Our assembly lines stretch rubber O-rings and push them onto shafts. We run and repair the robots ourselves, and need a six-jaw pneumatic O-ring fitting gripper: two alternating sets of three jaws, each set driven alone, and a stripper that pushes the ring off.

1. Stroke: 21 mm per jaw on the first set, 15 mm on the second, 5 mm on the stripper.
2. Force at 6 bar, with the ring 20 mm above the jaws: first set 55 N opening and 45 N closing; second set 125 N opening, each summed over three jaws. Stripper: 120 N.
3. Speed at 6 bar: 175 and 125 mm/s opening, 50 mm/s stripping, without slamming.
4. Each jaw withstands 133 N at 60 mm above its top (8 N m), and 40 N along the gripper's axis. One caught stripper blade at 8 bar must bend nothing.
5. When air is vented, the stripper withdraws and the second set closes unaided.
6. The opening of each set can be limited from the front, leaving the closed position unchanged.
7. Without fingers and fittings: body within 95 mm diameter, open jaws within 130 mm, height within 105 mm with the stripper out, mass within 1.6 kg.
8. Our adapter has three M6 screws and two 5 mm dowels on a 68 mm circle. Hoses have M5 fittings. Fingers have M3 screws at 5 mm pitch and a key 5.5 mm wide and 1 mm high.
9. Filtered air at 4 to 8 bar; dry indoor cells; no electrics on the gripper.
10. Our fitters must be able to change seals and jaws with hand tools.
11. We need 200 a year at €1,900 or less each, with at most €5,000 of special tooling.
12. The maker is an ordinary automation-components firm with turning, milling, grinding, sheet cutting and assembly. It buys in castings, mouldings, heat treatment, coatings, springs and standard parts.

# The design

**Three motions in one 95 mm cylinder**

Two jaw sets and a stripper need three pistons, and the height limit decides how they nest. The first set (A) must also close with force, while the second set (B) and the stripper must return without air. The hardest structural cases are 8 N m on an open jaw and the stripper stalled on one blade at 8 bar.

I stack pistons A and B on the axis and put the stripper's ring piston round B's cylinder. Three separate stripper pistons with the same 754 mm² would each need a 17.9 mm bore. With 3 mm walls beside B's 44 mm bore, the body would grow from 85 to about 92 mm, and there would be three bores and pistons to make for one.

**Turning piston lift into jaw travel**

A 45° wedge needs as much piston stroke as jaw stroke. That adds 11.3 mm for A and 8.2 mm for B, and takes the height from 94.2 to about 114 mm. A steeper wedge is shorter, but needs six inclined hooks ground to match.

I use bell cranks with arms of 17.5 and 8 mm. They turn 21 and 15 mm of jaw travel into 9.72 and 6.85 mm of piston stroke. All six are alike and run on bought hardened pins, which helps the price.

**Bores and return forces**

- **Piston A** has a 32 mm bore and a 16 mm rod. At 6 bar it pushes with 483 N and pulls with 362 N. After seal drag and friction of 0.15, the jaws open with at least 102 N and close with about 65 N. A 25 mm bore would close with only about 28 N.
- **A spring instead of air to close A** would need about 260 N at full opening. It would leave 44 N for opening there, below the 55 N asked, so A is double-acting.
- **Piston B** has a 44 mm bore round the same rod: 0.6 × 1,320 mm² = 792 N. Its spring takes 124 to 177 N. The jaws open with at least 136 N, at the end of their stroke. A 40 mm bore would give about 100 N.
- **The ring piston** works between 64 and 56 mm, with 452 N at 6 bar. Three springs take 174 N at full lift and the seals about 68 N, which leaves at least 209 N.

**Two hubs that pass through each other**

Rod A carries a three-armed hub. Hub B surrounds the rod, and its three legs pass between the arms of hub A. Forks in the arms move the cranks' round heads. The arms are 7.6 mm wide and rise into 8.2 mm crank pockets, so the chamber need not be taller. A guide plate centres hub B, seats its spring and ends the strokes of B and the stripper. Pins in the plate keep both hubs from turning.

Hubs, cranks and slides are 16MnCr5, milled and case-hardened because they rub under load. The slides are ground.

**Keeping an open jaw straight**

The housing has T-slots with a 13 × 9.5 mm foot and 5 mm lips. Slide A reaches inward to 4 mm from the axis, under the star, so 16.5 mm is still guided when it is open. The finger load makes 133 N × 71.5 mm = 9.5 N m about the foot, or about 575 N at each end of that length. With a heel at 11.4 mm, like slide B's, only 9.1 mm would stay guided and the end forces would be about 1,040 N. Open slide B keeps 15.1 mm and sees the most, about 630 N.

**A stripper built for one caught blade**

At 8 bar the piston stalls with 603 − 129 − 68 = 406 N. If one arm without a leg takes it all, its root sees 406 N × 15.5 mm over a section modulus of 12.9 mm³, or 488 MPa. Without the seals' drag it would be 474 N and 570 MPa. The star is 42CrMo4 with a yield of about 650 MPa. A plain 1.5 mm arm would see over 3,000 MPa, so each arm has a rib 3 mm deep, hidden in a housing groove. The 56 mm tower keeps the ring's area, and with it this load, down.

Three 4 mm push rods of 42CrMo4 join star and ring piston. Their M3 studs are the next weak place, at an estimated 410 MPa in bending, still to be tested.

**Body and tooling limit**

A die for the housing would break the €5,000 tooling limit, and the slots and bores would still need machining. Housing and base are therefore turned and milled from 7075 aluminium and hard anodised, as slides and seals run on them. Pistons are turned from 6061 and the cover is cut from plate.

At 8 bar the air alone pulls on the joint between housing and base with at most 643 + 1,056 + 935 N, about 2.6 kN, or 0.9 kN on each of three M4 screws.

**Air without inner hoses**

Four M5 ports lead into drilled passages. Valves stay outside, and there are no cables. A 1 mm restrictor sits behind each jaw port and a 1 mm orifice in the stripper's feed. Such a hole passes about 0.9 l/s of free air at 6 bar. Filling A's 7.8 cm³ takes about 55 cm³ of free air, or 0.06 s, which is faster than the 0.12 s asked.

**Opening stops through the star**

The star's 20 mm bore gives access to a threaded sleeve with a lock nut. Its flange stops hub B, and hub A 3 mm later. A screw inside the sleeve stops A sooner. Neither touches the closed position.

Bought parts are the O-rings, guide tape, bush, dowels, restrictors, screws and lock nut. Springs are wound from spring steel.

**Building and opening it**

The housing lies upside down. After a gallery plug, the opening stops and slides go in, then the cranks, each set in its slide and pinned from outside. Each hub rests on its run-down stop and is turned 15° onto its crank heads. The guide plate, spring B, piston B and the stripper parts follow. The base is held down by hand against roughly 25 N, an estimate, until its screws bite. Piston A, the cover, the star and the strips over its set screws finish it.

Service runs backwards. Pivot pins have a puller thread because their holes are blind. Changing a slide means opening the body, which is the price of hiding the drive under the jaws.

**Check against the brief**

1. Strokes of 21, 15 and 5 mm: met.
2. Forces: met by calculation on A, with 102 N opening and about 65 N closing, and on the stripper, with 209 N. B isn't shown: its 136 N is a thin margin that rests on the friction of 0.15, and at 0.2 it falls to about 116 N. Friction is to be tested before release; if it is above about 0.17, piston B needs a wider bore. At 4 bar the stripper keeps only 59 N and A closes with about 41 N.
3. Speed and slamming: to be tested. Pistons move before their cylinders have filled to 6 bar, so the restrictors may allow the jaws about 0.6 m/s and the stripper 0.4 m/s. There are no cushions, so the blow on the stops must first be worked out and outside flow controls chosen.
4. Jaw loads: to be tested. Caught blade: the star's arm holds at 570 MPa, a margin of 1.1; the star's thin hub, the rods and the studs are to be worked out at 474 N and tested.
5. Return without air: springs provided, to be tested at the stiffest seals. Jaws A are then free.
6. Opening limits: met for A, open for B, whose stop also limits A. Piston A can never rise more than 3 mm further than B's stop allows piston B. The buyer is to be asked whether this will do; if not, the stops must be separated.
7. Space: met, with an 85 mm body, about 118 mm across open jaws and 94.2 mm high with the stripper out. Mass: about 1.35 kg estimated, to be weighed.
8. Interfaces: met, with three M6 and two 5 mm dowel holes on a 68 mm circle, M5 ports, and M3 holes at 5 mm pitch in a 5.5 × 1 mm channel. Finger screws over the cranks may enter only 4.5 mm.
9. Air and surroundings: no electrics, met. At 4 bar piston B keeps 528 − 177 − 34 = 317 N; for 8 bar, the joint screws' preload is still to be set against their 0.9 kN. The open T-slots suit only dry, clean cells.
10. Hand-tool repair: to be tested on a full strip-down.
11. Price and tooling: not costed. Machining from bar and plate, six equal cranks and bought pins serve them.
12. Maker: met; the work is turning, milling, grinding and cutting, with springs, treatments and standard parts bought in.

design.py (build123d, millimetres) builds the pieces and their assembly, and ends with product, the parts list, where each made piece names the folder of its shop programs. Its other words: bodies: what moves as one, the first standing still; joins: how the copies of a body hold; joints: a tree, each at 0 in the pose drawn; after: joints that move first; holds_by: the pair that keeps a setting, or hand, or load; stops: copies that meet at the end of a range; loops: pins that close a linkage; springs: their two ends; order: each copy with the way it comes from, and how far; show: about six seconds of the product at work; stands: false if it is held, hung or bolted down; mounted: what a wall, door or bench holds; comes_out: pulls right out; along: threaded on before the wire is fixed; part_of: the larger machine; carries: the load of its use; yearly: how many are made in a year; spec: the ratings, loads, sizes and flows of such a product; turn: leaves its place by turning; drives: what moves each axis; tools: tool points with their payload. Part 1 of 2:

FILE: design.py
"""Six-jaw pneumatic O-ring gripper.

Port 2 spreads jaws A and port 4 shuts them. Port 3 spreads jaws B and port 1 lifts the stripper star, each against springs.
Two stops, reached through the star's bore, set how far the jaws open.
Heights count from the mounting face; angles count from +x, and the label faces -90.
"""

import math

from build123d import *


# Body
BODY_D = 85
HEIGHT = 87.5
SEAM_Z = 28.5
RIM_CHAMFER = 1
FOOT_CHAMFER = 0.8
SEAM_CHAMFER = 0.4
FRONT = -90
JAW_ANGLES = [FRONT + 60 * k for k in range(6)]  # the even ones are set A, the odd ones set B
JAWS = [(k + 1, a, "AB"[k % 2], k // 2 + 1) for k, a in enumerate(JAW_ANGLES)]  # number, angle, set, number in the set
LEG_ANGLES = [FRONT - 30 + 120 * k for k in range(3)]

# Lead-ins, fits, threads and seal grooves
LEAD = 0.3  # chamfer at the mouth of a hole
EDGE = 0.5  # chamfer on a turned edge
RAMP = (0.4, 1.1)  # 20 degree lead-in for an O-ring: across, along
ROD_PLAY = 0.08  # each hard-coated face takes 0.03 of a play
PILOT_PLAY = 0.15  # between two hard-coated faces
PISTON_PLAY = 0.3  # pistons and rod A touch their bores only with seals, bands and the bush
PRESS = 0.02  # a hole that holds a pin is reamed so much under it
SLIP = 0.03  # and one that lets it slide, so much over
ROOT_R = 0.5  # in the inside corners of hardened pieces
DRILL_POINT = 140
PITCH = {2: 0.4, 2.5: 0.45, 3: 0.5, 4: 0.7, 5: 0.8, 6: 1}
FINE_PITCH = 1
RELIEF = (0.7, 1.5)  # behind a fine thread: depth, width
CORD = 2  # moving O-rings
GLAND = (1.7, 2.7)  # their groove: depth from the running face, width
STATIC_CORD = 1.5
STATIC_GLAND = 1.2  # depth of their seat
BAND = (2.5, 1.55)  # guide tape: width, thickness
BAND_GROOVE_W = BAND[0] + 0.1
PISTON_GROOVES = (2.15, 5.45)  # middles of the seal and the band, from the rim's lower edge

# T-slots and slides
SLOT_FLOOR = 73
SLOT_FOOT_W = 13
SLOT_FOOT_H = 9.5
SLOT_NECK_W = 8.3
CENTRE_D = 27  # clears the star's hub
SLIDE_PLAY = 0.08
SLIDE_FOOT_W = SLOT_FOOT_W - SLIDE_PLAY
SLIDE_FOOT_H = SLOT_FOOT_H - SLIDE_PLAY
SLIDE_END = 37.5
SLIDE_NECK_W = 7.5
SLIDE_NECK_START = 12.7
SLIDE_NECK_CORNER = 1  # clears the star's fillets
SLIDE_H = 16
SLIDE_HEEL = {"A": 4, "B": 11.4}  # a foot keeps its full width up to this blunt end; A's reach on under the star
HEEL_NOTCH_D = 12  # round the stops' lock nut
HEEL_LEAD = 0.5
CHANNEL_W = 5.5
CHANNEL_DEPTH = 1
FINGER_HOLES = [15 + 5 * k for k in range(5)]
FINGER_THREAD = (3, 6)  # size, depth; those that open over the crank take 4.5 of screw
SLIDE_POCKET = (9.2, 7, 4.2, 10.9)  # for the crank: inward and outward of the drive pin, width, depth
CROSS_SLOT = (3.1, 10, 1.3, 10)  # for the drive pin, shut at both ends: width, length, corner, depth
TRAVEL = {"A": 21, "B": 15}
TRAVEL_Z = 5

# Cranks
PIVOT_R = 35.5
PIVOT_Z = 63.5
PIVOT_MOUTH_D = 6
PIVOT_MOUTH_END = 18.2  # from the slot's middle
PIVOT_THROAT = (5.1, 3)  # leaves a land where the mouth runs out: diameter, depth
PIVOT_PIN = (4, 20)
PULL_THREAD = (2.5, 5)  # in its outer end, to draw it out of the blind hole: size, depth
PIVOT_LOCK = (5, 5)  # set screw behind the pin
DRIVE_PIN = (3, 8)
PIN_R = {"A": sum(FINGER_HOLES[1:3]) / 2, "B": sum(FINGER_HOLES[2:4]) / 2}  # with the jaw shut; the eye rises between two finger screws
LONG_ARM = 17.5
SHORT_ARM = 8
ARM_SPREAD = 85  # degrees between the arms
CRANK_T = 4
BOSS_R, EYE_R, HEAD_R = 4, 2.7, 3
WAIST_R, BELLY_R, THROAT_R = 9, 26, 1.6
COLLAR = (6, 8)  # on the pivot: diameter, width over both
PIVOT_BORE = PIVOT_PIN[0] + SLIP
CRANK_POCKET = (16.2, 41, 54.5)  # in the housing: from, to, floor
POCKET_W = COLLAR[1] + 0.2
POCKET_CORNER = 3.1


def polar(r, angle):
    return r * math.cos(math.radians(angle)), r * math.sin(math.radians(angle))


def lean(triple, travel=0):
    """Degrees by which a crank's long arm leans outward at that jaw travel."""
    return math.degrees(math.asin((PIN_R[triple] + travel - PIVOT_R) / LONG_ARM))


def head_centre(triple, travel=0):
    r, z = polar(SHORT_ARM, 90 + ARM_SPREAD - lean(triple, travel))
    return PIVOT_R + r, PIVOT_Z + z


PIN_Z = {triple: PIVOT_Z + polar(LONG_ARM, lean(triple))[0] for triple in TRAVEL}
HEAD_Z = {triple: round(head_centre(triple)[1], 2) for triple in TRAVEL}
STROKE = {triple: round(head_centre(triple, travel)[1] - head_centre(triple)[1], 2) for triple, travel in TRAVEL.items()}

# Star, legs and side strips
STAR_T = 1.5
STAR_GAP = 0.2  # the ring piston lands first
STAR_TOP = HEIGHT + STAR_GAP + STAR_T
STAR_BORE = 20
STAR_HUB_D = 25
STAR_HUB_H = 6.5
STAR_RIB = (3.4, 3, 32.8)  # under each arm: width, height, centre of its round end
RIB_GROOVE_W = 4
STAR_ARM_W = 8
STAR_NECK_W = 5.5
STAR_FLARE = (20.5, 22.5)
STAR_TIP = 36.5
STAR_SHOULDER = 34
STAR_NOSE_R = 3
STAR_FILLET = 1.6
ROD_R = 28
BLADE_HOLES = (ROD_R - 4.5, ROD_R + 4.5)
BLADE_PIN = (2, 2.5)  # over a leg, two 2 H7 holes locate a stripper blade: size, depth
BLADE_SCREW = 3  # and one M3 between them holds it
BLADE_THREAD = 2  # the other arms take two M2, through their ribs
LEG_BACK_R = 3
LEG_H = 11
LEG_SOCKET = 6.5
LEG_LOCK = (3, 5)  # set screw behind the strip
LEG_LOCK_Z = 81
NOTCH_W = 8.5
NOTCH_FLOOR = 77.5
STRIP_Z = (59.5, 83.5)
STRIP_FACE = 42.3
STRIP_BACK = 35.8
STRIP_PLAY = 0.1
STRIP_SCREW = (2.5, 20)
STRIP_SCREW_R = 39
STRIP_GRIP = 16.2  # under the screw's head
STRIP_HOLE = (2.7, 4.7)  # clearance, counterbore
VENT_D = 3
VENT_Z = 54

# Label and ports
LABEL = (10, 29, 0.25)
LABEL_Z = 46
LABEL_FLOOR = 41.9
LABEL_PLAY = 0.2
PORT_SPREAD = 20
PORT_1 = (FRONT + PORT_SPREAD, 49)  # angle, height
PORT_2 = (FRONT + PORT_SPREAD, 14.5)
PORT_3 = (FRONT - PORT_SPREAD, PORT_2[1])
PORT_THREAD = (5, 4.5)  # M5 air port: size, depth
SPOTFACE_D = 11.5
SPOTFACE_R = 41.5
PASSAGE_D = 2.5
THROTTLE = (3, 4, 1)  # behind ports 2, 3 and 4, so that the jaws cannot slam: thread, length, orifice
THROTTLE_R = 35.2  # its outer end
GALLERY_2_R, GALLERY_3_R = 18.5, 19.5  # upright galleries
FEED_R = 36  # upright gallery of port 1
FEED_END = PORT_1[1] - 4
FEED_ORIFICE = (1, 3)  # from the gallery's end into port 1, so that the stripper cannot slam: diameter, depth
FEED_CUTTER = (16, 2)  # its keyseat into the ring cylinder: diameter, width
FEED_PLUG = (2.5, 3)

# Cylinder A, double-acting, in the base
COVER = (57, 3)  # diameter, thickness
COVER_SEAT = (57.6, 3.5)  # diameter, depth
COVER_SEAL_D = 43
COVER_SCREW = (3, 8)
COVER_HOLE = (3.4, 6.72)  # clearance, countersink for ISO 10642 M3
COVER_SCREWS = [polar(24.5, 45 + 90 * k) for k in range(4)]
BORE_A = 32
PISTON_A_H = 10
PISTON_A_RIM = (1, 8.4)  # from, to; foot and boss are the stops, and keep a gap for the air
PISTON_A_FOOT_D = 14
PISTON_A_BOSS_D = 20
PISTON_SCREW = (4, 12)
PISTON_A_HOLE = 4.5
PISTON_A_SINK = 4.7  # radius of the countersink for ISO 10642 M4
SCREW_SINK = 0.2
SCREW_SEAL_D = 8
CEILING_A = COVER_SEAT[1] + PISTON_A_H + STROKE["A"]
UNDERCUT = (33.4, 2.3, 0.2)  # out of the seal's way: diameter, width, distance from the ceiling
PORT_4 = (FRONT + 180, round(CEILING_A - 1, 1))  # at the back; it opens into the undercut
ROD_D = 16
ROD_A_D = 15.96  # ground, to run in the bush
ROD_SEAT = 3
ROD_A_Z = COVER_SEAT[1] + PISTON_A_H - ROD_SEAT
HUB_A_SHOULDER = 49.5
HUB_A_THREAD = (10, 7.5)  # size, length; each hub is pushed by a shoulder, and its fine thread pulls the jaws shut

# Cylinder B, in the base's tower
BORE_B = 44
FLOOR_B = 27.7
PISTON_B_RIM = (0.5, 8.7)  # from, to
PISTON_B_H = 11.8
PISTON_B_FOOT_D = 28
PISTON_B_BOSS_D = 27.4
PISTON_B_WEB = 2.4  # under spring B
SPRING_B_ROOM = 38.4  # in the piston and the guide plate; the spring swells by 0.7 as it is pressed
SOCKET_FLOOR = 4.2
WRENCH_HOLES = (11.9, 2.5, 2)  # radius, diameter, depth
HUB_B_D = 27.9
HUB_B_THREAD = (22, 7.3)  # size, length
BUSH = (ROD_D, 18, 10)  # in hub B, for rod A: bore, outside, length
PLATE_SKIRT_Z = FLOOR_B + PISTON_B_RIM[1] + STROKE["B"]
TOWER_TOP = PLATE_SKIRT_Z - 0.2  # the joint face shuts first, and spring B holds the guide plate up on the housing's ledge

# Stripper cylinder, round the tower
BORE_Z = 64
TOWER_D = 56  # leaves the piston no more thrust than one arm of the star bears
TOWER_STEP = 38.5  # the piston's flange rests on it
TOWER_TOP_D = 47.8
MOUTH = (65, 35)  # of the housing: diameter, height of its end
JOINT_SEAL_D = 68
RING_Z = SEAM_Z + 0.5
RING_TOP = 43.5
RING_FLANGE_D = TOWER_TOP_D + 0.4
RING_SEALS = (2.2, 10.5)  # inner and outer, above its lower end
RING_GLAND = 1.75  # depth of their grooves; a light squeeze keeps the drag of these long seals low
STRIPPER_SPRINGS = [polar(27.25, a + 60) for a in LEG_ANGLES]
SPRING_WELL = (7.3, 83.3)  # for each of them in the housing: diameter, height of its end
SPRING_GUIDE = (4.3, 28)  # keeps it from buckling: diameter, length
SPRING_GUIDE_HEAD = (7.1, 1)
SPRING_Z_TOP = SPRING_WELL[1] - SPRING_GUIDE_HEAD[1]
PUSH_ROD_D = 4
PUSH_ROD_STUD = (3, 4.5)  # size, length; its tip stays off the tower's step
PUSH_ROD_NECK = (3.4, 2.6)  # diameter, width
PUSH_ROD_L = STAR_TOP - LEG_H + LEG_SOCKET - RING_TOP
FUNNEL = 0.8  # countersink where a push rod or the plate's dowel enters the chamber's roof

# Hubs and guide plate
CHAMBER_D = 62
CHAMBER_TOP = 69
HUB_D = 61
HUB_Z = {"A": 52, "B": 54}  # underside of the arms
HUB_PAD = {"A": 56, "B": 59}  # the middle, which meets an opening stop
HUB_PAD_D = 23.6
HUB_DISH = (38, 3)  # diameter, height of its floor above the pad
HUB_RISE = 7  # of the arms' ends above the pad
HUB_A_KEEL_D = 25
HUB_ARM_W = 7.6
HUB_ARM_LEAD = 0.6  # chamfer along the arms' tops, which rise into the crank pockets
HUB_B_KNEE = 16.5  # where a leg has narrowed to its arm
HUB_FILLET = 5.5
HUB_TURN = 15  # degrees by which a hub is turned onto its three cranks
FORK = (27.2, 2 * HEAD_R + 0.1)  # for a crank's head: centre of its round end, width
FORK_CHEEK = CRANK_T / 2 + 0.4  # shuts the fork's trailing side; it backs both lips and ends the hub's turn
FORK_LEAD = 0.8  # chamfer on its leading side
GUIDE_R = 21.6
GUIDE_PIN = (3, 20)
GUIDE_PIN_GRIP = 5
GUIDE_HOLE = 3.15
GUIDE_ANGLES = {"A": JAW_ANGLES[2], "B": JAW_ANGLES[5]}  # under an arm of each hub
PLATE_Z = RING_TOP + TRAVEL_Z
PLATE_TOP = 51.5
PLATE_ROOF = 1.2
PLATE_GUIDE = (HUB_B_D + 0.1, 30.6, 1)  # the sleeve in which hub B runs: bore, outside, lead-in
PLATE_ROD_HOLE = 4.5
PLATE_DOWEL = (3, 26)  # pressed into the plate, it clocks it in the chamber's roof
PLATE_DOWEL_AT = polar(GUIDE_R, LEG_ANGLES[1])
PLATE_PINS = [*[polar(GUIDE_R, a) for a in GUIDE_ANGLES.values()], PLATE_DOWEL_AT]

# Opening stops, drawn backed off
# The sleeve's flange stops hub B, and hub A 3 later; the screw in the sleeve stops hub A sooner. Neither moves the shut position.
STOP_FLANGE = (23, 3)  # diameter, thickness
STOP_Z = CHAMBER_TOP - STOP_FLANGE[1]
STOP_THREAD = (8, 0.75)  # size, pitch
STOP_L = 18
STOP_SLOT = (1, 1)  # for a screwdriver: width, depth
STOP_NUT = (11, 2, 1.2, 0.8)  # diameter, thickness, width and depth of its slots
STOP_SCREW = (5, 12)
JAM_SCREW = (5, 5)
STOP_TURN = {"A": 360 * (STOP_Z - HUB_PAD["A"]) / PITCH[STOP_SCREW[0]], "B": 360 * (STOP_Z - HUB_PAD["B"]) / STOP_THREAD[1]}  # degrees down to the shut hub

# Return springs of shot-peened music wire, with closed and ground ends: wire, outer diameter, active coils, free length, fitted length
SPRING_B = (2.8, 37, 2, 36, PLATE_TOP - PLATE_ROOF - FLOOR_B - PISTON_B_WEB)
SPRING_Z = (1.1, 7, 24, 53, SPRING_Z_TOP - RING_TOP)

# Body joint and mounting face
BODY_SCREW = (4, 35)  # bites while a hand still holds the base against the stripper springs
BODY_SCREWS = [polar(37, a) for a in JAW_ANGLES[::2]]
BODY_SCREW_HOLE = (4.5, 7.5, 6)  # clearance, counterbore, its depth
BODY_DOWEL = (3, 10)
BODY_DOWELS = [polar(37.5, a) for a in (60, 240)]
MOUNT_R = 34
MOUNT_THREAD = (6, 10)  # 3 x M6 and 2 x 5 H7 on PCD 68 for the robot's adapter
MOUNT_HOLES = [polar(MOUNT_R, a) for a in JAW_ANGLES[1::2]]
MOUNT_DOWEL = (5, 8)
MOUNT_DOWELS = [polar(MOUNT_R, a) for a in (0, 180)]

BODY_R = BODY_D / 2
ON_FLOOR = (Align.CENTER, Align.CENTER, Align.MIN)
HANGING = (Align.CENTER, Align.CENTER, Align.MAX)


# Holes are lists of (diameter, depth), widest first; the last ends in the drill's point.
def tapped(d, depth):
    return [(d, depth), (d - PITCH[d], depth + 2 * PITCH[d])]


def reamed(d, depth):
    return [(d, depth), (round(d - 0.2, 1), depth + 0.8)]


def point_length(d):
    return d / 2 / math.tan(math.radians(DRILL_POINT / 2))


BODY_THREAD = tapped(BODY_SCREW[0], BODY_SCREW[1] + BODY_SCREW_HOLE[2] - SEAM_Z + 1.5)
COVER_THREAD = tapped(COVER_SCREW[0], COVER_SCREW[1] - COVER[1] + 1)
STRIP_THREAD = tapped(STRIP_SCREW[0], STRIP_SCREW[1] - STRIP_GRIP + 0.8)
PORT_HOLE = tapped(*PORT_THREAD)
THROTTLED_PORT = [*PORT_HOLE, (THROTTLE[0], SPOTFACE_R - THROTTLE_R + THROTTLE[1] + 1)]
AIR_PORT = [*THROTTLED_PORT, (PASSAGE_D, SPOTFACE_R - GALLERY_2_R + 0.5)]
BACK_PORT = [*THROTTLED_PORT, (PASSAGE_D, SPOTFACE_R - BORE_A / 2)]
FEED_HOLE = [(FEED_PLUG[0], FEED_PLUG[1] + 1), (FEED_PLUG[0] - PITCH[FEED_PLUG[0]], FEED_END - SEAM_Z)]
GALLERY_2 = [(PASSAGE_D, PORT_2[1] + 1)]
GALLERY_3 = [(PASSAGE_D, FLOOR_B - PORT_3[1] + 0.5)]
VENT_HOLE = [(VENT_D, BODY_R - CHAMBER_D / 2 + 1)]
PIVOT_HOLE = [PIVOT_THROAT, *tapped(PIVOT_LOCK[0], PIVOT_MOUTH_END - PIVOT_PIN[1] / 2 + 1.3), *reamed(PIVOT_BORE, PIVOT_MOUTH_END + PIVOT_PIN[1] / 2 + 0.2)]
BODY_DOWEL_SEAT = reamed(BODY_DOWEL[0] - PRESS, BODY_DOWEL[1] / 2 + 0.5)
BODY_DOWEL_HOLE = reamed(BODY_DOWEL[0] + 2 * SLIP, BODY_DOWEL[1] / 2 + 0.5)
GUIDE_PIN_Z = PLATE_TOP - GUIDE_PIN_GRIP
GUIDE_PIN_HOLE = reamed(GUIDE_PIN[0] - PRESS, GUIDE_PIN_GRIP + 0.2)
PLATE_DOWEL_HOLE = [(PLATE_DOWEL[0] + 0.1, GUIDE_PIN_Z + PLATE_DOWEL[1] - CHAMBER_TOP + 1)]
ROD_A_THREAD = tapped(PISTON_SCREW[0], PISTON_SCREW[1] + SCREW_SINK + ROD_SEAT - PISTON_A_H + 1.2)
ROD_A_SOCKET = [(HUB_A_THREAD[0], HUB_A_THREAD[1] + 1.5 * FINE_PITCH), (HUB_A_THREAD[0] - FINE_PITCH, HUB_A_THREAD[1] + 3.5 * FINE_PITCH)]
RING_THREAD = [(PUSH_ROD_STUD[0], RING_TOP - TOWER_STEP + 0.8), (PUSH_ROD_STUD[0] - PITCH[3], RING_TOP - TOWER_STEP + 1.7)]


def broken(*corners):
    """A turned contour through (r, z); a third size chamfers that corner, or ramps it by (across, along)."""
    points = []
    for before, (r, z, *size), after in zip((None, *corners), corners, (*corners[1:], None)):
        if not size:
            points.append((r, z))
            continue
        across, along = size[0] if isinstance(size[0], tuple) else size * 2
        for other in (before, after):
            radial = abs(other[1] - z) < 1e-6
            points.append((r + math.copysign(across, other[0] - r), z) if radial else (r, z + math.copysign(along, other[1] - z)))
    return points


def section(points):
    """A half section about z, to revolve."""
    with BuildSketch(Plane.XZ) as half:
        with BuildLine():
            Polyline(*points, close=True)
        make_face()
    return half.sketch


def groove(root_r, face_r, middle, width):
    """The half section of a square groove."""
    return section([(r, middle + z * width / 2) for r, z in ((root_r, -1), (face_r, -1), (face_r, 1), (root_r, 1))])


def drill(steps, lead=LEAD):
    """What a stepped hole takes out, from z = 0 down."""
    points, top = [(0, 0), (steps[0][0] / 2 + lead, 0)], lead
    for d, depth in steps:
        points += [(d / 2, top), (d / 2, depth)] if top else [(d / 2, depth)]
        top = depth
    with BuildPart() as hole:
        revolve(section([(r, -z) for r, z in [*points, (0, top + point_length(steps[-1][0]))]]), Axis.Z)
    return hole.part


def under(z):
    """The place of a hole that enters a face from below."""
    return Pos(0, 0, z) * Rot(180, 0, 0)


def radial(angle, r, z):
    """A place on the body's side: z points outward and y up."""
    return Rot(0, 0, angle) * Pos(r, 0, z) * Plane.YZ.location


def tangential(angle, side):
    """A place on a crank's pivot, that far beside its slot: z points out of the hole."""
    return Rot(0, 0, angle) * Pos(PIVOT_R, side, PIVOT_Z) * Rot(-90, 0, 0)


def piston_grooves(bore, rim_z):
    """For the seal and the guide band, each as root, face, middle, width."""
    face = (bore - PISTON_PLAY) / 2
    return ((bore / 2 - GLAND[0], face, rim_z + PISTON_GROOVES[0], GLAND[1]),
            ((bore - ROD_PLAY) / 2 - BAND[1], face, rim_z + PISTON_GROOVES[1], BAND_GROOVE_W))


def hub_top(triple):
    """From the rim's lower edge over the arms' ends and down the dish to the pad."""
    pad, (dish_d, step) = HUB_PAD[triple], HUB_DISH
    return broken((HUB_R, HUB_Z[triple]), (HUB_R, pad + HUB_RISE, LEAD), (dish_d / 2, pad + HUB_RISE), (dish_d / 2, pad + step, ROOT_R),
                  (HUB_PAD_D / 2 + step, pad + step), (HUB_PAD_D / 2, pad))


# Turned contours, each from the piece's lower end to its upper end
JOINT_SEAL_Z = SEAM_Z + STATIC_GLAND
HOUSING_OUTSIDE = broken((JOINT_SEAL_D / 2, SEAM_Z), (BODY_R, SEAM_Z, SEAM_CHAMFER), (BODY_R, HEIGHT, RIM_CHAMFER), (0, HEIGHT))
HOUSING_INSIDE = broken((JOINT_SEAL_D / 2, SEAM_Z), (JOINT_SEAL_D / 2, JOINT_SEAL_Z), (MOUTH[0] / 2, JOINT_SEAL_Z), (MOUTH[0] / 2, MOUTH[1]), (BORE_Z / 2, MOUTH[1] + 1.4),
                        (BORE_Z / 2, PLATE_TOP), (CHAMBER_D / 2, PLATE_TOP), (CHAMBER_D / 2, CHAMBER_TOP), (0, CHAMBER_TOP))

ROD_WAY_R = (ROD_D + PISTON_PLAY) / 2
ROD_SEAL_R = ROD_A_D / 2 + GLAND[0]
COVER_SEAL_Z = COVER_SEAT[1] + STATIC_GLAND
BASE_OUTSIDE = broken((0, 0), (BODY_R, 0, FOOT_CHAMFER), (BODY_R, SEAM_Z, SEAM_CHAMFER), (TOWER_D / 2, SEAM_Z), (TOWER_D / 2, TOWER_STEP, RAMP),
                      (TOWER_TOP_D / 2, TOWER_STEP), (TOWER_TOP_D / 2, TOWER_TOP, LEAD), (0, TOWER_TOP))[1:-1]
BASE_BORE_A = broken((BODY_R, 0), (COVER_SEAT[0] / 2, 0, LEAD), (COVER_SEAT[0] / 2, COVER_SEAT[1]), (COVER_SEAL_D / 2, COVER_SEAT[1]), (COVER_SEAL_D / 2, COVER_SEAL_Z),
                     (BORE_A / 2, COVER_SEAL_Z, RAMP), (BORE_A / 2, CEILING_A), (ROD_WAY_R, CEILING_A, LEAD), (ROD_WAY_R, FLOOR_B - LEAD))[1:]
BASE_BORE_B = broken((ROD_WAY_R + LEAD, FLOOR_B), (BORE_B / 2, FLOOR_B), (BORE_B / 2, TOWER_TOP, RAMP), (TOWER_D / 2, TOWER_TOP))[:-1]
BASE_ROD_GROOVE = (ROD_SEAL_R, ROD_WAY_R, round((CEILING_A + FLOOR_B) / 2, 1), GLAND[1])  # root, face, middle, width
BASE_UNDERCUT = (UNDERCUT[0] / 2, BORE_A / 2, CEILING_A - UNDERCUT[2] - UNDERCUT[1] / 2, UNDERCUT[1])

PISTON_A_R = (BORE_A - PISTON_PLAY) / 2
PISTON_A_OUTSIDE = broken((PISTON_A_FOOT_D / 2, 0), (PISTON_A_FOOT_D / 2, PISTON_A_RIM[0]), (PISTON_A_R, PISTON_A_RIM[0], LEAD), (PISTON_A_R, PISTON_A_RIM[1], LEAD),
                          (PISTON_A_BOSS_D / 2, PISTON_A_RIM[1]), (PISTON_A_BOSS_D / 2, PISTON_A_H))
PISTON_A_INSIDE = broken((SCREW_SEAL_D / 2, PISTON_A_H - ROD_SEAT - STATIC_GLAND), (SCREW_SEAL_D / 2, PISTON_A_H - ROD_SEAT), (ROD_D / 2, PISTON_A_H - ROD_SEAT),
                         (ROD_D / 2, PISTON_A_H, LEAD), (PISTON_A_R, PISTON_A_H))[:-1]
PISTON_A_GROOVES = piston_grooves(BORE_A, PISTON_A_RIM[0])

ROD_A_L = HUB_A_SHOULDER - ROD_A_Z
ROD_A_OUTSIDE = broken((0, 0), (ROD_A_D / 2, 0, (0.5, 1.4)), (ROD_A_D / 2, ROD_A_L, LEAD), (0, ROD_A_L))

PISTON_B_R = (BORE_B - PISTON_PLAY) / 2
PISTON_B_OUTSIDE = broken((PISTON_B_FOOT_D / 2, 0), (PISTON_B_FOOT_D / 2, PISTON_B_RIM[0]), (PISTON_B_R, PISTON_B_RIM[0], LEAD), (PISTON_B_R, PISTON_B_RIM[1], LEAD),
                          (PISTON_B_BOSS_D / 2, PISTON_B_RIM[1]), (PISTON_B_BOSS_D / 2, PISTON_B_H, LEAD), (0, PISTON_B_H))[:-1]
PISTON_B_INSIDE = broken((PISTON_B_R, 0), (ROD_WAY_R, 0, LEAD), (ROD_WAY_R, SOCKET_FLOOR, LEAD), (HUB_B_THREAD[0] / 2, SOCKET_FLOOR),
                         (HUB_B_THREAD[0] / 2, PISTON_B_H, LEAD), (PISTON_B_R, PISTON_B_H))[1:-1]
PISTON_B_GROOVES = piston_grooves(BORE_B, PISTON_B_RIM[0])
PISTON_B_ROD_GROOVE = (ROD_SEAL_R, ROD_WAY_R, SOCKET_FLOOR / 2, GLAND[1])
PISTON_B_RELIEF = (HUB_B_THREAD[0] / 2 + 0.2, HUB_B_THREAD[0] / 2, SOCKET_FLOOR + RELIEF[1] / 2, RELIEF[1])

HUB_R = HUB_D / 2
FORK_LIP = [(FORK[0], FORK[1] / 2), (HUB_R - LEAD, FORK[1] / 2), (HUB_R + 2, FORK[1] / 2 + LEAD + 2)]  # from the round end out past the rim
HUB_A_Z = HUB_A_SHOULDER - HUB_A_THREAD[1]
HUB_A_UNDERSIDE = broken((0, HUB_A_Z), (HUB_A_THREAD[0] / 2, HUB_A_Z, RELIEF[0]), (HUB_A_THREAD[0] / 2, HUB_A_SHOULDER), (HUB_A_KEEL_D / 2, HUB_A_SHOULDER),
                         (HUB_A_KEEL_D / 2 + HUB_Z["A"] - HUB_A_SHOULDER, HUB_Z["A"]))
HUB_A_RELIEF = (HUB_A_THREAD[0] / 2 - RELIEF[0], HUB_A_THREAD[0] / 2, HUB_A_SHOULDER - RELIEF[1] / 2, RELIEF[1])
HUB_B_SHOULDER = FLOOR_B + PISTON_B_H
HUB_B_Z = HUB_B_SHOULDER - HUB_B_THREAD[1]
HUB_B_WINDOWS = HUB_B_Z + BUSH[2]  # their floor
HUB_B_UNDERSIDE = broken((0, HUB_B_Z), (HUB_B_THREAD[0] / 2, HUB_B_Z, RELIEF[0]), (HUB_B_THREAD[0] / 2, HUB_B_SHOULDER), (HUB_B_D / 2, HUB_B_SHOULDER, EDGE),
                         (HUB_B_D / 2, HUB_Z["B"], ROOT_R), (HUB_R, HUB_Z["B"]))[1:-1]
HUB_B_INSIDE = broken((HUB_R, HUB_B_Z), (BUSH[1] / 2, HUB_B_Z, (0.3, 0.8)), (BUSH[1] / 2, HUB_PAD["B"]))[1:]
HUB_B_RELIEF = (HUB_B_THREAD[0] / 2 - RELIEF[0], HUB_B_THREAD[0] / 2, HUB_B_SHOULDER - RELIEF[1] / 2, RELIEF[1])

PLATE_R = (BORE_Z - PILOT_PLAY) / 2
PLATE_OUTSIDE = broken((0, PLATE_SKIRT_Z), (TOWER_TOP_D / 2, PLATE_SKIRT_Z, LEAD), (TOWER_TOP_D / 2, PLATE_Z), (PLATE_R, PLATE_Z, LEAD), (PLATE_R, PLATE_TOP, LEAD), (0, PLATE_TOP))[1:-1]
PLATE_INSIDE = broken((PLATE_R, PLATE_SKIRT_Z), (PLATE_GUIDE[0] / 2, PLATE_SKIRT_Z, LEAD), (PLATE_GUIDE[0] / 2, PLATE_TOP, PLATE_GUIDE[2]), (PLATE_R, PLATE_TOP))[1:-1]

RING_R = (BORE_Z - PISTON_PLAY) / 2
RING_BORE_R = (TOWER_D + PISTON_PLAY) / 2
RING_H = RING_TOP - RING_Z
RING_OUTSIDE = broken((0, 0), (RING_R, 0, LEAD), (RING_R, RING_H, EDGE), (0, RING_H))[1:-1]
RING_INSIDE = broken((RING_R, 0), (RING_BORE_R, 0, LEAD), (RING_BORE_R, TOWER_STEP - RING_Z), (RING_FLANGE_D / 2, TOWER_STEP - RING_Z, EDGE),
                     (RING_FLANGE_D / 2, RING_H, LEAD), (RING_R, RING_H))[1:-1]
RING_INNER_GROOVE = (TOWER_D / 2 + RING_GLAND, RING_BORE_R, RING_SEALS[0], GLAND[1])
RING_OUTER_GROOVE = (BORE_Z / 2 - RING_GLAND, RING_R, RING_SEALS[1], GLAND[1])

STOP_OUTSIDE = broken((0, 0), (STOP_FLANGE[0] / 2, 0, LEAD), (STOP_FLANGE[0] / 2, STOP_FLANGE[1], LEAD), (STOP_THREAD[0] / 2, STOP_FLANGE[1]),
                      (STOP_THREAD[0] / 2, STOP_L, EDGE), (0, STOP_L))
STOP_RELIEF = (STOP_THREAD[0] / 2 - 0.5, STOP_THREAD[0] / 2, STOP_FLANGE[1] + RELIEF[1] / 2, RELIEF[1])

PUSH_ROD_R = (PUSH_ROD_D - ROD_PLAY) / 2
PUSH_ROD_OUTSIDE = broken((0, -PUSH_ROD_STUD[1]), (PUSH_ROD_STUD[0] / 2, -PUSH_ROD_STUD[1], 0.4), (PUSH_ROD_STUD[0] / 2, 0), (PUSH_ROD_R, 0),
                          (PUSH_ROD_R, PUSH_ROD_L, LEAD), (0, PUSH_ROD_L))
PUSH_ROD_RELIEF = (PUSH_ROD_STUD[0] / 2 - 0.35, PUSH_ROD_STUD[0] / 2, -0.5, 1)
PUSH_ROD_GROOVE = (PUSH_ROD_NECK[0] / 2, PUSH_ROD_R, LEG_LOCK_Z - RING_TOP, PUSH_ROD_NECK[1])

SPRING_GUIDE_OUTSIDE = broken((0, -SPRING_GUIDE[1]), (SPRING_GUIDE[0] / 2, -SPRING_GUIDE[1], RAMP), (SPRING_GUIDE[0] / 2, 0), (SPRING_GUIDE_HEAD[0] / 2, 0),
                              (SPRING_GUIDE_HEAD[0] / 2, SPRING_GUIDE_HEAD[1]), (0, SPRING_GUIDE_HEAD[1]))


def crank_pocket():
    start, end, _ = CRANK_POCKET
    with BuildSketch() as pocket:
        with Locations(((start + end) / 2, 0)):
            RectangleRounded(end - start, POCKET_W, POCKET_CORNER)
    return pocket.sketch


def make_housing():
    with BuildPart() as housing:
        revolve(section([*HOUSING_OUTSIDE[1:], *HOUSING_INSIDE[::-1]]), Axis.Z)
        # The chamber's roof: thread for the stop sleeve, hole for the plate's dowel, wells for the stripper springs
        with Locations(under(CHAMBER_TOP)):
            add(drill([(STOP_THREAD[0], SLOT_FLOOR - CHAMBER_TOP + 1)]), mode=Mode.SUBTRACT)
        with Locations(Pos(*PLATE_DOWEL_AT) * under(CHAMBER_TOP)):
            add(drill(PLATE_DOWEL_HOLE, FUNNEL), mode=Mode.SUBTRACT)
        with Locations(*[(*at, CHAMBER_TOP) for at in STRIPPER_SPRINGS]):
            Cylinder(SPRING_WELL[0] / 2, SPRING_WELL[1] - CHAMBER_TOP, align=ON_FLOOR, mode=Mode.SUBTRACT)
        # T-slots
        with Locations(*[Pos(0, 0, SLOT_FLOOR) * Rot(0, 0, a) for a in JAW_ANGLES[:3]]):
            Box(BODY_D, SLOT_FOOT_W, SLOT_FOOT_H, align=ON_FLOOR, mode=Mode.SUBTRACT)
            Box(BODY_D, SLOT_NECK_W, HEIGHT - SLOT_FLOOR, align=ON_FLOOR, mode=Mode.SUBTRACT)
        with Locations((0, 0, SLOT_FLOOR)):
            Cylinder(CENTRE_D / 2, HEIGHT - SLOT_FLOOR, align=ON_FLOOR, mode=Mode.SUBTRACT)
        # Crank pockets, and a pivot hole on the right of each slot
        with BuildSketch(Plane.XY.offset(CRANK_POCKET[2])):
            with PolarLocations(0, 6, FRONT):
                add(crank_pocket())
        extrude(amount=SLOT_FLOOR - CRANK_POCKET[2], mode=Mode.SUBTRACT)
        with Locations(*[tangential(a, PIVOT_MOUTH_END) for a in JAW_ANGLES]):
            Cylinder(PIVOT_MOUTH_D / 2, BODY_R / 2, align=ON_FLOOR, mode=Mode.SUBTRACT)
            add(drill(PIVOT_HOLE, 0), mode=Mode.SUBTRACT)
        # Grooves for the star's ribs, and notches for its legs and the side strips
        with BuildSketch(Plane.XY.offset(HEIGHT)):
            with PolarLocations(STAR_RIB[2] / 2, 6):
                SlotCenterToCenter(STAR_RIB[2], RIB_GROOVE_W)
        extrude(amount=-STAR_RIB[1], mode=Mode.SUBTRACT)
        with BuildSketch(Plane.XY.offset(NOTCH_FLOOR)):
            with PolarLocations(BODY_R, 3, LEG_ANGLES[0]):
                SlotCenterToCenter(2 * (BODY_R - ROD_R), NOTCH_W)
        extrude(amount=HEIGHT - NOTCH_FLOOR, mode=Mode.SUBTRACT)
        with BuildSketch(Plane.XY.offset(STRIP_Z[0])):
            with PolarLocations(BODY_R, 3, LEG_ANGLES[0]):
                RectangleRounded(2 * (BODY_R - STRIP_BACK), NOTCH_W, POCKET_CORNER)
        extrude(amount=NOTCH_FLOOR - STRIP_Z[0], mode=Mode.SUBTRACT)
        with Locations(*[(*polar(ROD_R, a), NOTCH_FLOOR) for a in LEG_ANGLES]):
            add(drill([(PUSH_ROD_D, NOTCH_FLOOR - CHAMBER_TOP + 1)]), mode=Mode.SUBTRACT)
        with Locations(*[Pos(*polar(ROD_R, a)) * under(CHAMBER_TOP) for a in LEG_ANGLES]):
            add(drill([(PUSH_ROD_D, 2 * FUNNEL)], FUNNEL), mode=Mode.SUBTRACT)
        with Locations(*[(*polar(STRIP_SCREW_R, a), STRIP_Z[0]) for a in LEG_ANGLES]):
            add(drill(STRIP_THREAD, 0), mode=Mode.SUBTRACT)
        # Vent, label recess and port 1
        with Locations(radial(LEG_ANGLES[0], BODY_R, VENT_Z)):
            add(drill(VENT_HOLE, 0), mode=Mode.SUBTRACT)
        with BuildSketch(radial(FRONT, LABEL_FLOOR, LABEL_Z)):
            SlotOverall(LABEL[1] + LABEL_PLAY, LABEL[0] + LABEL_PLAY, rotation=90)
        extrude(amount=1, mode=Mode.SUBTRACT)
        with Locations(radial(PORT_1[0], SPOTFACE_R, PORT_1[1])):
            Cylinder(SPOTFACE_D / 2, 2, align=ON_FLOOR, mode=Mode.SUBTRACT)
            add(drill(PORT_HOLE), mode=Mode.SUBTRACT)
        with Locations(Pos(*polar(FEED_R, PORT_1[0])) * under(SEAM_Z)):
            add(drill(FEED_HOLE, 0), mode=Mode.SUBTRACT)
        with Locations(Pos(*polar(FEED_R, PORT_1[0])) * under(FEED_END)):
            add(drill([FEED_ORIFICE], 0), mode=Mode.SUBTRACT)
        with Locations((*polar(FEED_R - FEED_CUTTER[0] / 2, PORT_1[0]), MOUTH[1])):
            Cylinder(FEED_CUTTER[0] / 2, FEED_CUTTER[1], align=HANGING, mode=Mode.SUBTRACT)
        # Joint face
        with Locations(*[Pos(*at) * under(SEAM_Z) for at in BODY_SCREWS]):
            add(drill(BODY_THREAD), mode=Mode.SUBTRACT)
        with Locations(*[Pos(*at) * under(SEAM_Z) for at in BODY_DOWELS]):
            add(drill(BODY_DOWEL_HOLE), mode=Mode.SUBTRACT)
    return housing.part


def make_base():
    with BuildPart() as base:
        revolve(section([*BASE_OUTSIDE, *BASE_BORE_B[::-1], *BASE_BORE_A[::-1]]), Axis.Z)
        for cut in (BASE_ROD_GROOVE, BASE_UNDERCUT):
            revolve(groove(*cut), Axis.Z, mode=Mode.SUBTRACT)
        # Ports 2, 3 and 4, and the galleries
        for (angle, z), steps in ((PORT_2, AIR_PORT), (PORT_3, AIR_PORT), (PORT_4, BACK_PORT)):
            with Locations(radial(angle, SPOTFACE_R, z)):
                Cylinder(SPOTFACE_D / 2, 2, align=ON_FLOOR, mode=Mode.SUBTRACT)
                add(drill(steps), mode=Mode.SUBTRACT)
        with Locations(Pos(*polar(GALLERY_2_R, PORT_2[0])) * under(0)):
            add(drill(GALLERY_2, 0), mode=Mode.SUBTRACT)
        with Locations((*polar(GALLERY_3_R, PORT_3[0]), FLOOR_B)):
            add(drill(GALLERY_3, 0), mode=Mode.SUBTRACT)
        # Mounting face
        with Locations(*[Pos(*at) * under(0) for at in MOUNT_HOLES]):
            add(drill(tapped(*MOUNT_THREAD)), mode=Mode.SUBTRACT)
        with Locations(*[Pos(*at) * under(0) for at in MOUNT_DOWELS]):
            add(drill(reamed(*MOUNT_DOWEL)), mode=Mode.SUBTRACT)
        with Locations(*[Pos(*at) * under(COVER_SEAT[1]) for at in COVER_SCREWS]):
            add(drill(COVER_THREAD), mode=Mode.SUBTRACT)
        with Locations(*[Pos(*at) * under(0) for at in BODY_SCREWS]):
            CounterBoreHole(BODY_SCREW_HOLE[0] / 2, BODY_SCREW_HOLE[1] / 2, BODY_SCREW_HOLE[2], SEAM_Z)
        # Dowels for the housing
        with Locations(*[(*at, SEAM_Z) for at in BODY_DOWELS]):
            add(drill(BODY_DOWEL_SEAT), mode=Mode.SUBTRACT)
    return base.part


def make_cover():
    with BuildPart() as cover:
        Cylinder(COVER[0] / 2, COVER[1], align=ON_FLOOR)
        with Locations(*[Pos(*at) * under(0) for at in COVER_SCREWS]):
            CounterSinkHole(COVER_HOLE[0] / 2, COVER_HOLE[1] / 2, counter_sink_angle=90)
    return cover.part


def slide_outline(triple, stock=0):
    """The foot seen from above, with stock on its flanks."""
    with BuildSketch() as foot:
        with Locations((SLIDE_END, 0)):
            Rectangle(SLIDE_END - SLIDE_HEEL[triple], SLIDE_FOOT_W + 2 * stock, align=(Align.MAX, Align.CENTER))
        chamfer(foot.vertices().group_by(Axis.X)[0], HEEL_LEAD + stock)
        Circle(HEEL_NOTCH_D / 2, mode=Mode.SUBTRACT)
    return foot.sketch


def cross_slot(triple):
    with BuildSketch() as slot:
        with Locations((PIN_R[triple], 0)):
            RectangleRounded(*CROSS_SLOT[:3])
    return slot.sketch


def t_slide(triple):
    inward, outward, width, depth = SLIDE_POCKET
    with BuildPart() as slide:
        extrude(slide_outline(triple), amount=SLIDE_FOOT_H)
        heel = [edge for edge in slide.edges().filter_by(Plane.XY) if edge.center().X < max(SLIDE_HEEL[triple], HEEL_NOTCH_D / 2) + 0.01
                and abs(edge.center().Y) < SLIDE_FOOT_W / 2 - HEEL_LEAD]
        chamfer(heel, HEEL_LEAD)
        with BuildSketch() as neck:
            with Locations(((SLIDE_NECK_START + SLIDE_END) / 2, 0)):
                Rectangle(SLIDE_END - SLIDE_NECK_START, SLIDE_NECK_W)
            fillet(neck.vertices().group_by(Axis.X)[0], SLIDE_NECK_CORNER)
        extrude(amount=SLIDE_H)
        shoulder = slide.faces().filter_by(Plane.XY).group_by(Axis.Z)[1].edges()
        fillet([edge for edge in shoulder if edge.center().X > SLIDE_NECK_START - 0.01 and abs(edge.center().Y) < SLIDE_NECK_W / 2 + 0.01], ROOT_R)
        with Locations((0, 0, SLIDE_H)):
            Box(2 * SLIDE_END, CHANNEL_W, CHANNEL_DEPTH, align=HANGING, mode=Mode.SUBTRACT)
        with Locations(*[(x, 0, SLIDE_H - CHANNEL_DEPTH) for x in FINGER_HOLES]):
            add(drill(tapped(*FINGER_THREAD), 0), mode=Mode.SUBTRACT)
        with BuildSketch():
            with Locations((PIN_R[triple] + (outward - inward) / 2, 0)):
                SlotOverall(inward + outward, width)
        extrude(amount=depth, mode=Mode.SUBTRACT)
        extrude(cross_slot(triple), amount=CROSS_SLOT[3], mode=Mode.SUBTRACT)
    return slide.part


def make_slide_a():
    return t_slide("A")


def make_slide_b():
    return t_slide("B")


def between(a, ra, b, rb):
    """The point that lies ra from a and rb from b, on the left of the way from a to b."""
    span = (b - a).length
    along = (ra**2 - rb**2 + span**2) / (2 * span)
    way = (b - a) / span
    return a + way * along + way.rotate(Axis.Z, 90) * math.sqrt(ra**2 - along**2)


CRANK_EYE = (0, LONG_ARM)
CRANK_HEAD = polar(SHORT_ARM, 90 + ARM_SPREAD)


def crank_outline():
    """Boss, eye and round head, joined by a hollow back that clears the housing's wall, a belly, and two throats that clear the hub's lips."""
    boss, eye, head = Vector(0, 0), Vector(CRANK_EYE), Vector(CRANK_HEAD)
    waist = between(eye, EYE_R + WAIST_R, boss, BOSS_R + WAIST_R)
    upper = between(head, HEAD_R + THROAT_R, boss, BOSS_R + THROAT_R)
    lower = between(boss, BOSS_R + THROAT_R, head, HEAD_R + THROAT_R)
    belly = between(eye, BELLY_R - EYE_R, upper, BELLY_R + THROAT_R)

    def toward(centre, r, other):
        return centre + (other - centre).normalized() * r

    with BuildSketch() as outline:
        with BuildLine():
            edge = RadiusArc(toward(boss, BOSS_R, waist), toward(eye, EYE_R, waist), WAIST_R)
            for end in (toward(belly, BELLY_R, eye), toward(belly, BELLY_R, upper), toward(head, HEAD_R, upper), toward(head, HEAD_R, lower),
                        toward(boss, BOSS_R, lower), toward(boss, BOSS_R, waist)):
                edge = TangentArc(edge @ 1, end, tangent=edge % 1)
        make_face()
    return outline.sketch


def make_crank():
    with BuildPart() as crank:
        extrude(crank_outline(), amount=CRANK_T / 2, both=True)
        Cylinder(COLLAR[0] / 2, COLLAR[1])
        fillet([edge for edge in crank.edges().filter_by(GeomType.CIRCLE) if edge.is_closed and abs(edge.center().Z) < CRANK_T / 2 + 0.01], ROOT_R)
        Hole(PIVOT_BORE / 2)
        with Locations(CRANK_EYE):
            Hole((DRIVE_PIN[0] - PRESS) / 2)
        chamfer([edge for edge in crank.edges().filter_by(GeomType.CIRCLE) if edge.is_closed and edge.radius < PIVOT_BORE / 2 + 0.01], LEAD)
    return crank.part


def hub_a_outline():
    """Three arms, seen from above."""
    with BuildSketch() as outline:
        with PolarLocations((HUB_R + 1) / 2, 3):
            Rectangle(HUB_R + 1, HUB_ARM_W)
        fillet([v for v in outline.vertices() if Vector(v).length < HUB_ARM_W], HUB_FILLET)
    return outline.sketch


def hub_b_flank(start_r):
    """One side of a leg and its arm, from that radius outward; the leg leaves an arm of hub A room for the turn."""
    half = HUB_ARM_W / 2
    leg = [polar(r, 60 - HUB_TURN - math.degrees(math.asin((half + 0.2) / r))) for r in (start_r, HUB_B_D / 2 + 0.2)]
    return [*leg, (HUB_B_KNEE, half), (HUB_R + 1, half)]


def hub_b_arm():
    side = hub_b_flank(BUSH[1] / 2 - 1)
    with BuildSketch() as arm:
        Polygon(*[(x, -y) for x, y in side], *side[::-1], align=None)
        fillet([v for v in arm.vertices() if abs(v.X - HUB_B_KNEE) < 0.01], HUB_FILLET)
    return arm.sketch


def fork():
    """What a fork takes out of an arm: x points outward from the gripper's axis, and z to the arm's leading side."""
    centre, width = FORK
    with BuildPart() as pocket:
        with BuildSketch(Plane.XY.offset(HUB_ARM_W / 2 - FORK_LEAD)):
            with Locations((HUB_R, 0)):
                SlotCenterToCenter(2 * (HUB_R - centre), width + 2 * FORK_LEAD)
        extrude(amount=2 * FORK_LEAD)
        chamfer(pocket.edges().group_by(Axis.Z)[0], FORK_LEAD)
        with BuildSketch(Plane.XY.offset(-FORK_CHEEK)):
            with Locations((centre, 0)):
                Circle(width / 2)
            Polygon(*[(x, -y) for x, y in FORK_LIP], *FORK_LIP[::-1], align=None)
        extrude(amount=FORK_CHEEK + HUB_ARM_W / 2)
        fillet([edge for edge in pocket.edges().group_by(Axis.Z)[0] if edge.center().X < HUB_R + 1], ROOT_R)
    return pocket.part


def arm_leads(triple):
    """What the chamfers take off both upper edges of an arm along +x."""
    half, top = HUB_ARM_W / 2, HUB_PAD[triple] + HUB_RISE
    with BuildPart() as leads:
        with BuildSketch(Plane.YZ.offset(HUB_B_KNEE)):
            with Locations((half, top), (-half, top)):
                RegularPolygon(HUB_ARM_LEAD, 4)
        extrude(amount=HUB_R - HUB_B_KNEE)
    return leads.part


def fork_places(triple):
    return [Rot(0, 0, 120 * k) * Pos(0, 0, HEAD_Z[triple]) * Rot(-90, 0, 0) for k in range(3)]


def make_hub_a():
    top = HUB_PAD["A"] + HUB_RISE
    with BuildPart() as hub:
        revolve(section([*HUB_A_UNDERSIDE, *hub_top("A"), (0, HUB_PAD["A"])]), Axis.Z)
        revolve(groove(*HUB_A_RELIEF), Axis.Z, mode=Mode.SUBTRACT)
        extrude(hub_a_outline(), amount=top, mode=Mode.INTERSECT)
        with PolarLocations(0, 3):
            add(arm_leads("A"), mode=Mode.SUBTRACT)
        with Locations(*fork_places("A")):
            add(fork(), mode=Mode.SUBTRACT)
        with Locations(Pos(GUIDE_R, 0) * under(HUB_Z["A"])):
            add(drill([(GUIDE_HOLE, top - HUB_Z["A"])], EDGE), mode=Mode.SUBTRACT)
    return hub.part


def make_hub_b():
    top = HUB_PAD["B"] + HUB_RISE
    with BuildPart() as hub:
        revolve(section([*HUB_B_UNDERSIDE, *hub_top("B"), *HUB_B_INSIDE[::-1]]), Axis.Z)
        revolve(groove(*HUB_B_RELIEF), Axis.Z, mode=Mode.SUBTRACT)
        with BuildSketch(Plane.XY.offset(HUB_B_WINDOWS)):
            Circle(HUB_R + 0.5)
            with PolarLocations(0, 3):
                add(hub_b_arm(), mode=Mode.SUBTRACT)
        extrude(amount=top - HUB_B_WINDOWS, mode=Mode.SUBTRACT)
        fillet([edge for edge in hub.edges().filter_by(GeomType.LINE) if abs(edge.center().Z - HUB_B_WINDOWS) < 0.01], ROOT_R)
        with PolarLocations(0, 3):
            add(arm_leads("B"), mode=Mode.SUBTRACT)
        with Locations(*fork_places("B")):
            add(fork(), mode=Mode.SUBTRACT)
        with Locations(Pos(GUIDE_R, 0) * under(HUB_Z["B"])):
            add(drill([(GUIDE_HOLE, top - HUB_Z["B"])], EDGE), mode=Mode.SUBTRACT)
    return hub.part


def make_rod_a():
    with BuildPart() as rod:
        revolve(section(ROD_A_OUTSIDE), Axis.Z)
        with Locations((0, 0, ROD_A_L)):
            add(drill(ROD_A_SOCKET), mode=Mode.SUBTRACT)
        with Locations(under(0)):
            add(drill(ROD_A_THREAD), mode=Mode.SUBTRACT)
    return rod.part


def make_piston_a():
    with BuildPart() as piston:
        revolve(section([(0, 0), *PISTON_A_OUTSIDE, *PISTON_A_INSIDE[::-1], (0, PISTON_A_INSIDE[0][1])]), Axis.Z)
        for cut in PISTON_A_GROOVES:
            revolve(groove(*cut), Axis.Z, mode=Mode.SUBTRACT)
        with Locations(under(0)):
            CounterSinkHole(PISTON_A_HOLE / 2, PISTON_A_SINK, counter_sink_angle=90)
    return piston.part

def spring_room(inner_d, z):
    """The ring-shaped pocket for spring B, drawn at that height."""
    with BuildSketch(Plane.XY.offset(z)) as room:
        Circle(SPRING_B_ROOM / 2)
        Circle(inner_d / 2, mode=Mode.SUBTRACT)
    return room.sketch


def make_piston_b():
    with BuildPart() as piston:
        revolve(section([*PISTON_B_OUTSIDE, *PISTON_B_INSIDE[::-1]]), Axis.Z)
        for cut in (*PISTON_B_GROOVES, PISTON_B_ROD_GROOVE, PISTON_B_RELIEF):
            revolve(groove(*cut), Axis.Z, mode=Mode.SUBTRACT)
        extrude(spring_room(PISTON_B_BOSS_D, PISTON_B_WEB), amount=PISTON_B_H, mode=Mode.SUBTRACT)
        with Locations(*[Pos(side * WRENCH_HOLES[0], 0) * under(0) for side in (1, -1)]):
            add(drill([WRENCH_HOLES[1:]], 0), mode=Mode.SUBTRACT)
    return piston.part


def make_guide_plate():
    with BuildPart() as plate:
        revolve(section([*PLATE_OUTSIDE, *PLATE_INSIDE[::-1]]), Axis.Z)
        extrude(spring_room(PLATE_GUIDE[1], PLATE_SKIRT_Z), amount=PLATE_TOP - PLATE_ROOF - PLATE_SKIRT_Z, mode=Mode.SUBTRACT)
        with Locations(*[Pos(*polar(ROD_R, a)) * under(PLATE_Z) for a in LEG_ANGLES]):
            add(drill([(PLATE_ROD_HOLE, PLATE_TOP - PLATE_Z)]), mode=Mode.SUBTRACT)
        with Locations(*[(*at, PLATE_TOP) for at in STRIPPER_SPRINGS]):
            Hole(SPRING_WELL[0] / 2)
        with Locations(*[(*at, PLATE_TOP) for at in PLATE_PINS]):
            add(drill(GUIDE_PIN_HOLE), mode=Mode.SUBTRACT)
    return plate.part


def make_stop_sleeve():
    with BuildPart() as sleeve:
        revolve(section(STOP_OUTSIDE), Axis.Z)
        revolve(groove(*STOP_RELIEF), Axis.Z, mode=Mode.SUBTRACT)
        with Locations((0, 0, STOP_L)):
            add(drill([(STOP_SCREW[0], STOP_L)]), mode=Mode.SUBTRACT)
            Box(STOP_THREAD[0] + 1, *STOP_SLOT, align=HANGING, mode=Mode.SUBTRACT)
    return sleeve.part


def make_ring_piston():
    with BuildPart() as ring:
        revolve(section([*RING_OUTSIDE, *RING_INSIDE[::-1]]), Axis.Z)
        for seal in (RING_INNER_GROOVE, RING_OUTER_GROOVE):
            revolve(groove(*seal), Axis.Z, mode=Mode.SUBTRACT)
        with Locations(*[(*polar(ROD_R, a), RING_H) for a in LEG_ANGLES]):
            add(drill(RING_THREAD, 0), mode=Mode.SUBTRACT)
    return ring.part


def make_push_rod():
    with BuildPart() as rod:
        revolve(section(PUSH_ROD_OUTSIDE), Axis.Z)
        for cut in (PUSH_ROD_RELIEF, PUSH_ROD_GROOVE):
            revolve(groove(*cut), Axis.Z, mode=Mode.SUBTRACT)
    return rod.part


def make_spring_guide():
    with BuildPart() as guide:
        revolve(section(SPRING_GUIDE_OUTSIDE), Axis.Z)
    return guide.part


def leg_outline():
    """A leg of the star: round behind the push rod, with a nose round the outer blade hole."""
    with BuildSketch() as leg:
        with Locations((STAR_SHOULDER, 0)):
            Rectangle(STAR_SHOULDER - ROD_R + LEG_BACK_R, STAR_ARM_W, align=(Align.MAX, Align.CENTER))
        fillet(leg.vertices().group_by(Axis.X)[0], LEG_BACK_R)
        with Locations((BLADE_HOLES[1], 0)):
            Circle(STAR_NOSE_R)
        fillet([v for v in leg.vertices() if abs(v.X - STAR_SHOULDER) < 0.01 and abs(v.Y) < STAR_NOSE_R], STAR_FILLET)
    return leg.sketch


def star_outline():
    """Six arms on a ring, with a gap for each slide; the arms between the legs have round tips."""
    side = [(0, -STAR_NECK_W / 2), (STAR_FLARE[0], -STAR_NECK_W / 2), (STAR_FLARE[1], -STAR_ARM_W / 2), (ROD_R, -STAR_ARM_W / 2)]
    with BuildSketch() as outline:
        with PolarLocations(0, 6):
            Polygon(*side, *[(x, -y) for x, y in side[::-1]], align=None)
        Circle(STAR_HUB_D / 2)
        fillet([v for v in outline.vertices() if abs(Vector(v).length - STAR_HUB_D / 2) < 0.01], STAR_FILLET)
        with PolarLocations(0, 3):
            add(leg_outline())
        with PolarLocations(ROD_R, 3, 60):
            Rectangle(STAR_TIP - STAR_ARM_W / 2 - ROD_R, STAR_ARM_W, align=(Align.MIN, Align.CENTER))
        with PolarLocations(STAR_TIP - STAR_ARM_W / 2, 3, 60):
            Circle(STAR_ARM_W / 2)
    return outline.sketch


def star_ribs():
    """Hub, ribs and legs, which stand under the star's arms."""
    width, _, end = STAR_RIB
    with BuildSketch() as ribs:
        Circle(STAR_HUB_D / 2)
        with PolarLocations(end / 2, 6):
            SlotCenterToCenter(end, width)
        fillet([v for v in ribs.vertices() if abs(Vector(v).length - STAR_HUB_D / 2) < 0.01], STAR_FILLET)
        with PolarLocations(0, 3):
            add(leg_outline())
        fillet([v for v in ribs.vertices() if abs(Vector(v).length - ROD_R + LEG_BACK_R) < 0.5], STAR_FILLET)
    return ribs.sketch


def make_star():
    """Its top face is z = 0."""
    with BuildPart() as star:
        extrude(star_outline(), amount=STAR_T, dir=(0, 0, -1))
        extrude(star_ribs(), amount=STAR_T + STAR_RIB[1], dir=(0, 0, -1))
        Cylinder(STAR_HUB_D / 2, STAR_HUB_H, align=HANGING)
        with BuildSketch():
            with PolarLocations(0, 3):
                add(leg_outline())
        extrude(amount=-LEG_H)
        Hole(STAR_BORE / 2)
        for r in BLADE_HOLES:
            with PolarLocations(r, 3):
                add(drill(reamed(*BLADE_PIN), 0), mode=Mode.SUBTRACT)
            with PolarLocations(r, 3, 60):
                Hole(BLADE_THREAD / 2)
        with PolarLocations(ROD_R, 3):
            Hole(BLADE_SCREW / 2)
            with Locations((0, 0, -LEG_H)):
                Cylinder(PUSH_ROD_D / 2, LEG_SOCKET, align=ON_FLOOR, mode=Mode.SUBTRACT)
                Cone(PUSH_ROD_D / 2 + LEAD, PUSH_ROD_D / 2, LEAD, align=ON_FLOOR, mode=Mode.SUBTRACT)
        with Locations(*[radial(a, ROD_R, LEG_LOCK_Z - STAR_TOP) for a in LEG_ANGLES]):
            Cylinder(LEG_LOCK[0] / 2, STAR_TIP - ROD_R, align=ON_FLOOR, mode=Mode.SUBTRACT)
    return star.part


def strip_outline():
    with BuildSketch() as outline:
        with Locations((STRIP_FACE - STRIP_SCREW_R, 0)):
            Rectangle(STRIP_FACE - STRIP_BACK - STRIP_PLAY / 2, NOTCH_W - STRIP_PLAY, align=(Align.MAX, Align.CENTER))
        fillet(outline.vertices().group_by(Axis.X)[0], POCKET_CORNER)
    return outline.sketch


def make_strip():
    """Covers a leg's set screw; its origin is the foot of its screw hole."""
    height = STRIP_Z[1] - STRIP_Z[0]
    with BuildPart() as strip:
        extrude(strip_outline(), amount=height)
        with Locations((0, 0, height)):
            CounterBoreHole(STRIP_HOLE[0] / 2, STRIP_HOLE[1] / 2, height - STRIP_GRIP)
    return strip.part


def make_label():
    with BuildPart() as label:
        with BuildSketch():
            SlotOverall(LABEL[1], LABEL[0], rotation=90)
        extrude(amount=LABEL[2])
    return label.part


def coil(wire, outer, active, free, fitted):
    with BuildPart() as spring:
        Cylinder(outer / 2, fitted, align=ON_FLOOR)
        Hole(outer / 2 - wire)
    return spring.part


def make_spring_b():
    return coil(*SPRING_B)


def make_stripper_spring():
    return coil(*SPRING_Z)


# Bought parts
def make_o_ring(bore, cord):
    with BuildPart() as ring:
        Torus((bore + cord) / 2, cord / 2)
    return ring.part


def make_pin(d, length):
    lead = 0.15 * d
    with BuildPart() as pin:
        revolve(section(broken((0, 0), (d / 2, 0, (lead / 4, lead)), (d / 2, length, lead / 3), (0, length))), Axis.Z)
    return pin.part


def make_pull_pin(d, length):
    with BuildPart() as pin:
        add(make_pin(d, length))
        with Locations((0, 0, length)):
            add(drill(tapped(*PULL_THREAD), 0), mode=Mode.SUBTRACT)
    return pin.part


def make_bush(bore, outside, length):
    with BuildPart() as bush:
        revolve(section(broken((bore / 2, length / 2), (bore / 2, 0, 0.2), (outside / 2, 0, (0.2, 0.6)), (outside / 2, length, (0.2, 0.6)),
                               (bore / 2, length, 0.2), (bore / 2, length / 2))[1:-1]), Axis.Z)
    return bush.part


def make_guide_band(bore):
    """A length of tape laid round a piston, with a gap between its ends."""
    r = (bore - ROD_PLAY) / 2
    with BuildPart() as band:
        Cylinder(r, BAND[0])
        Hole(r - BAND[1])
        with Locations((r, 0)):
            Box(r, 1, BAND[0], mode=Mode.SUBTRACT)
    return band.part
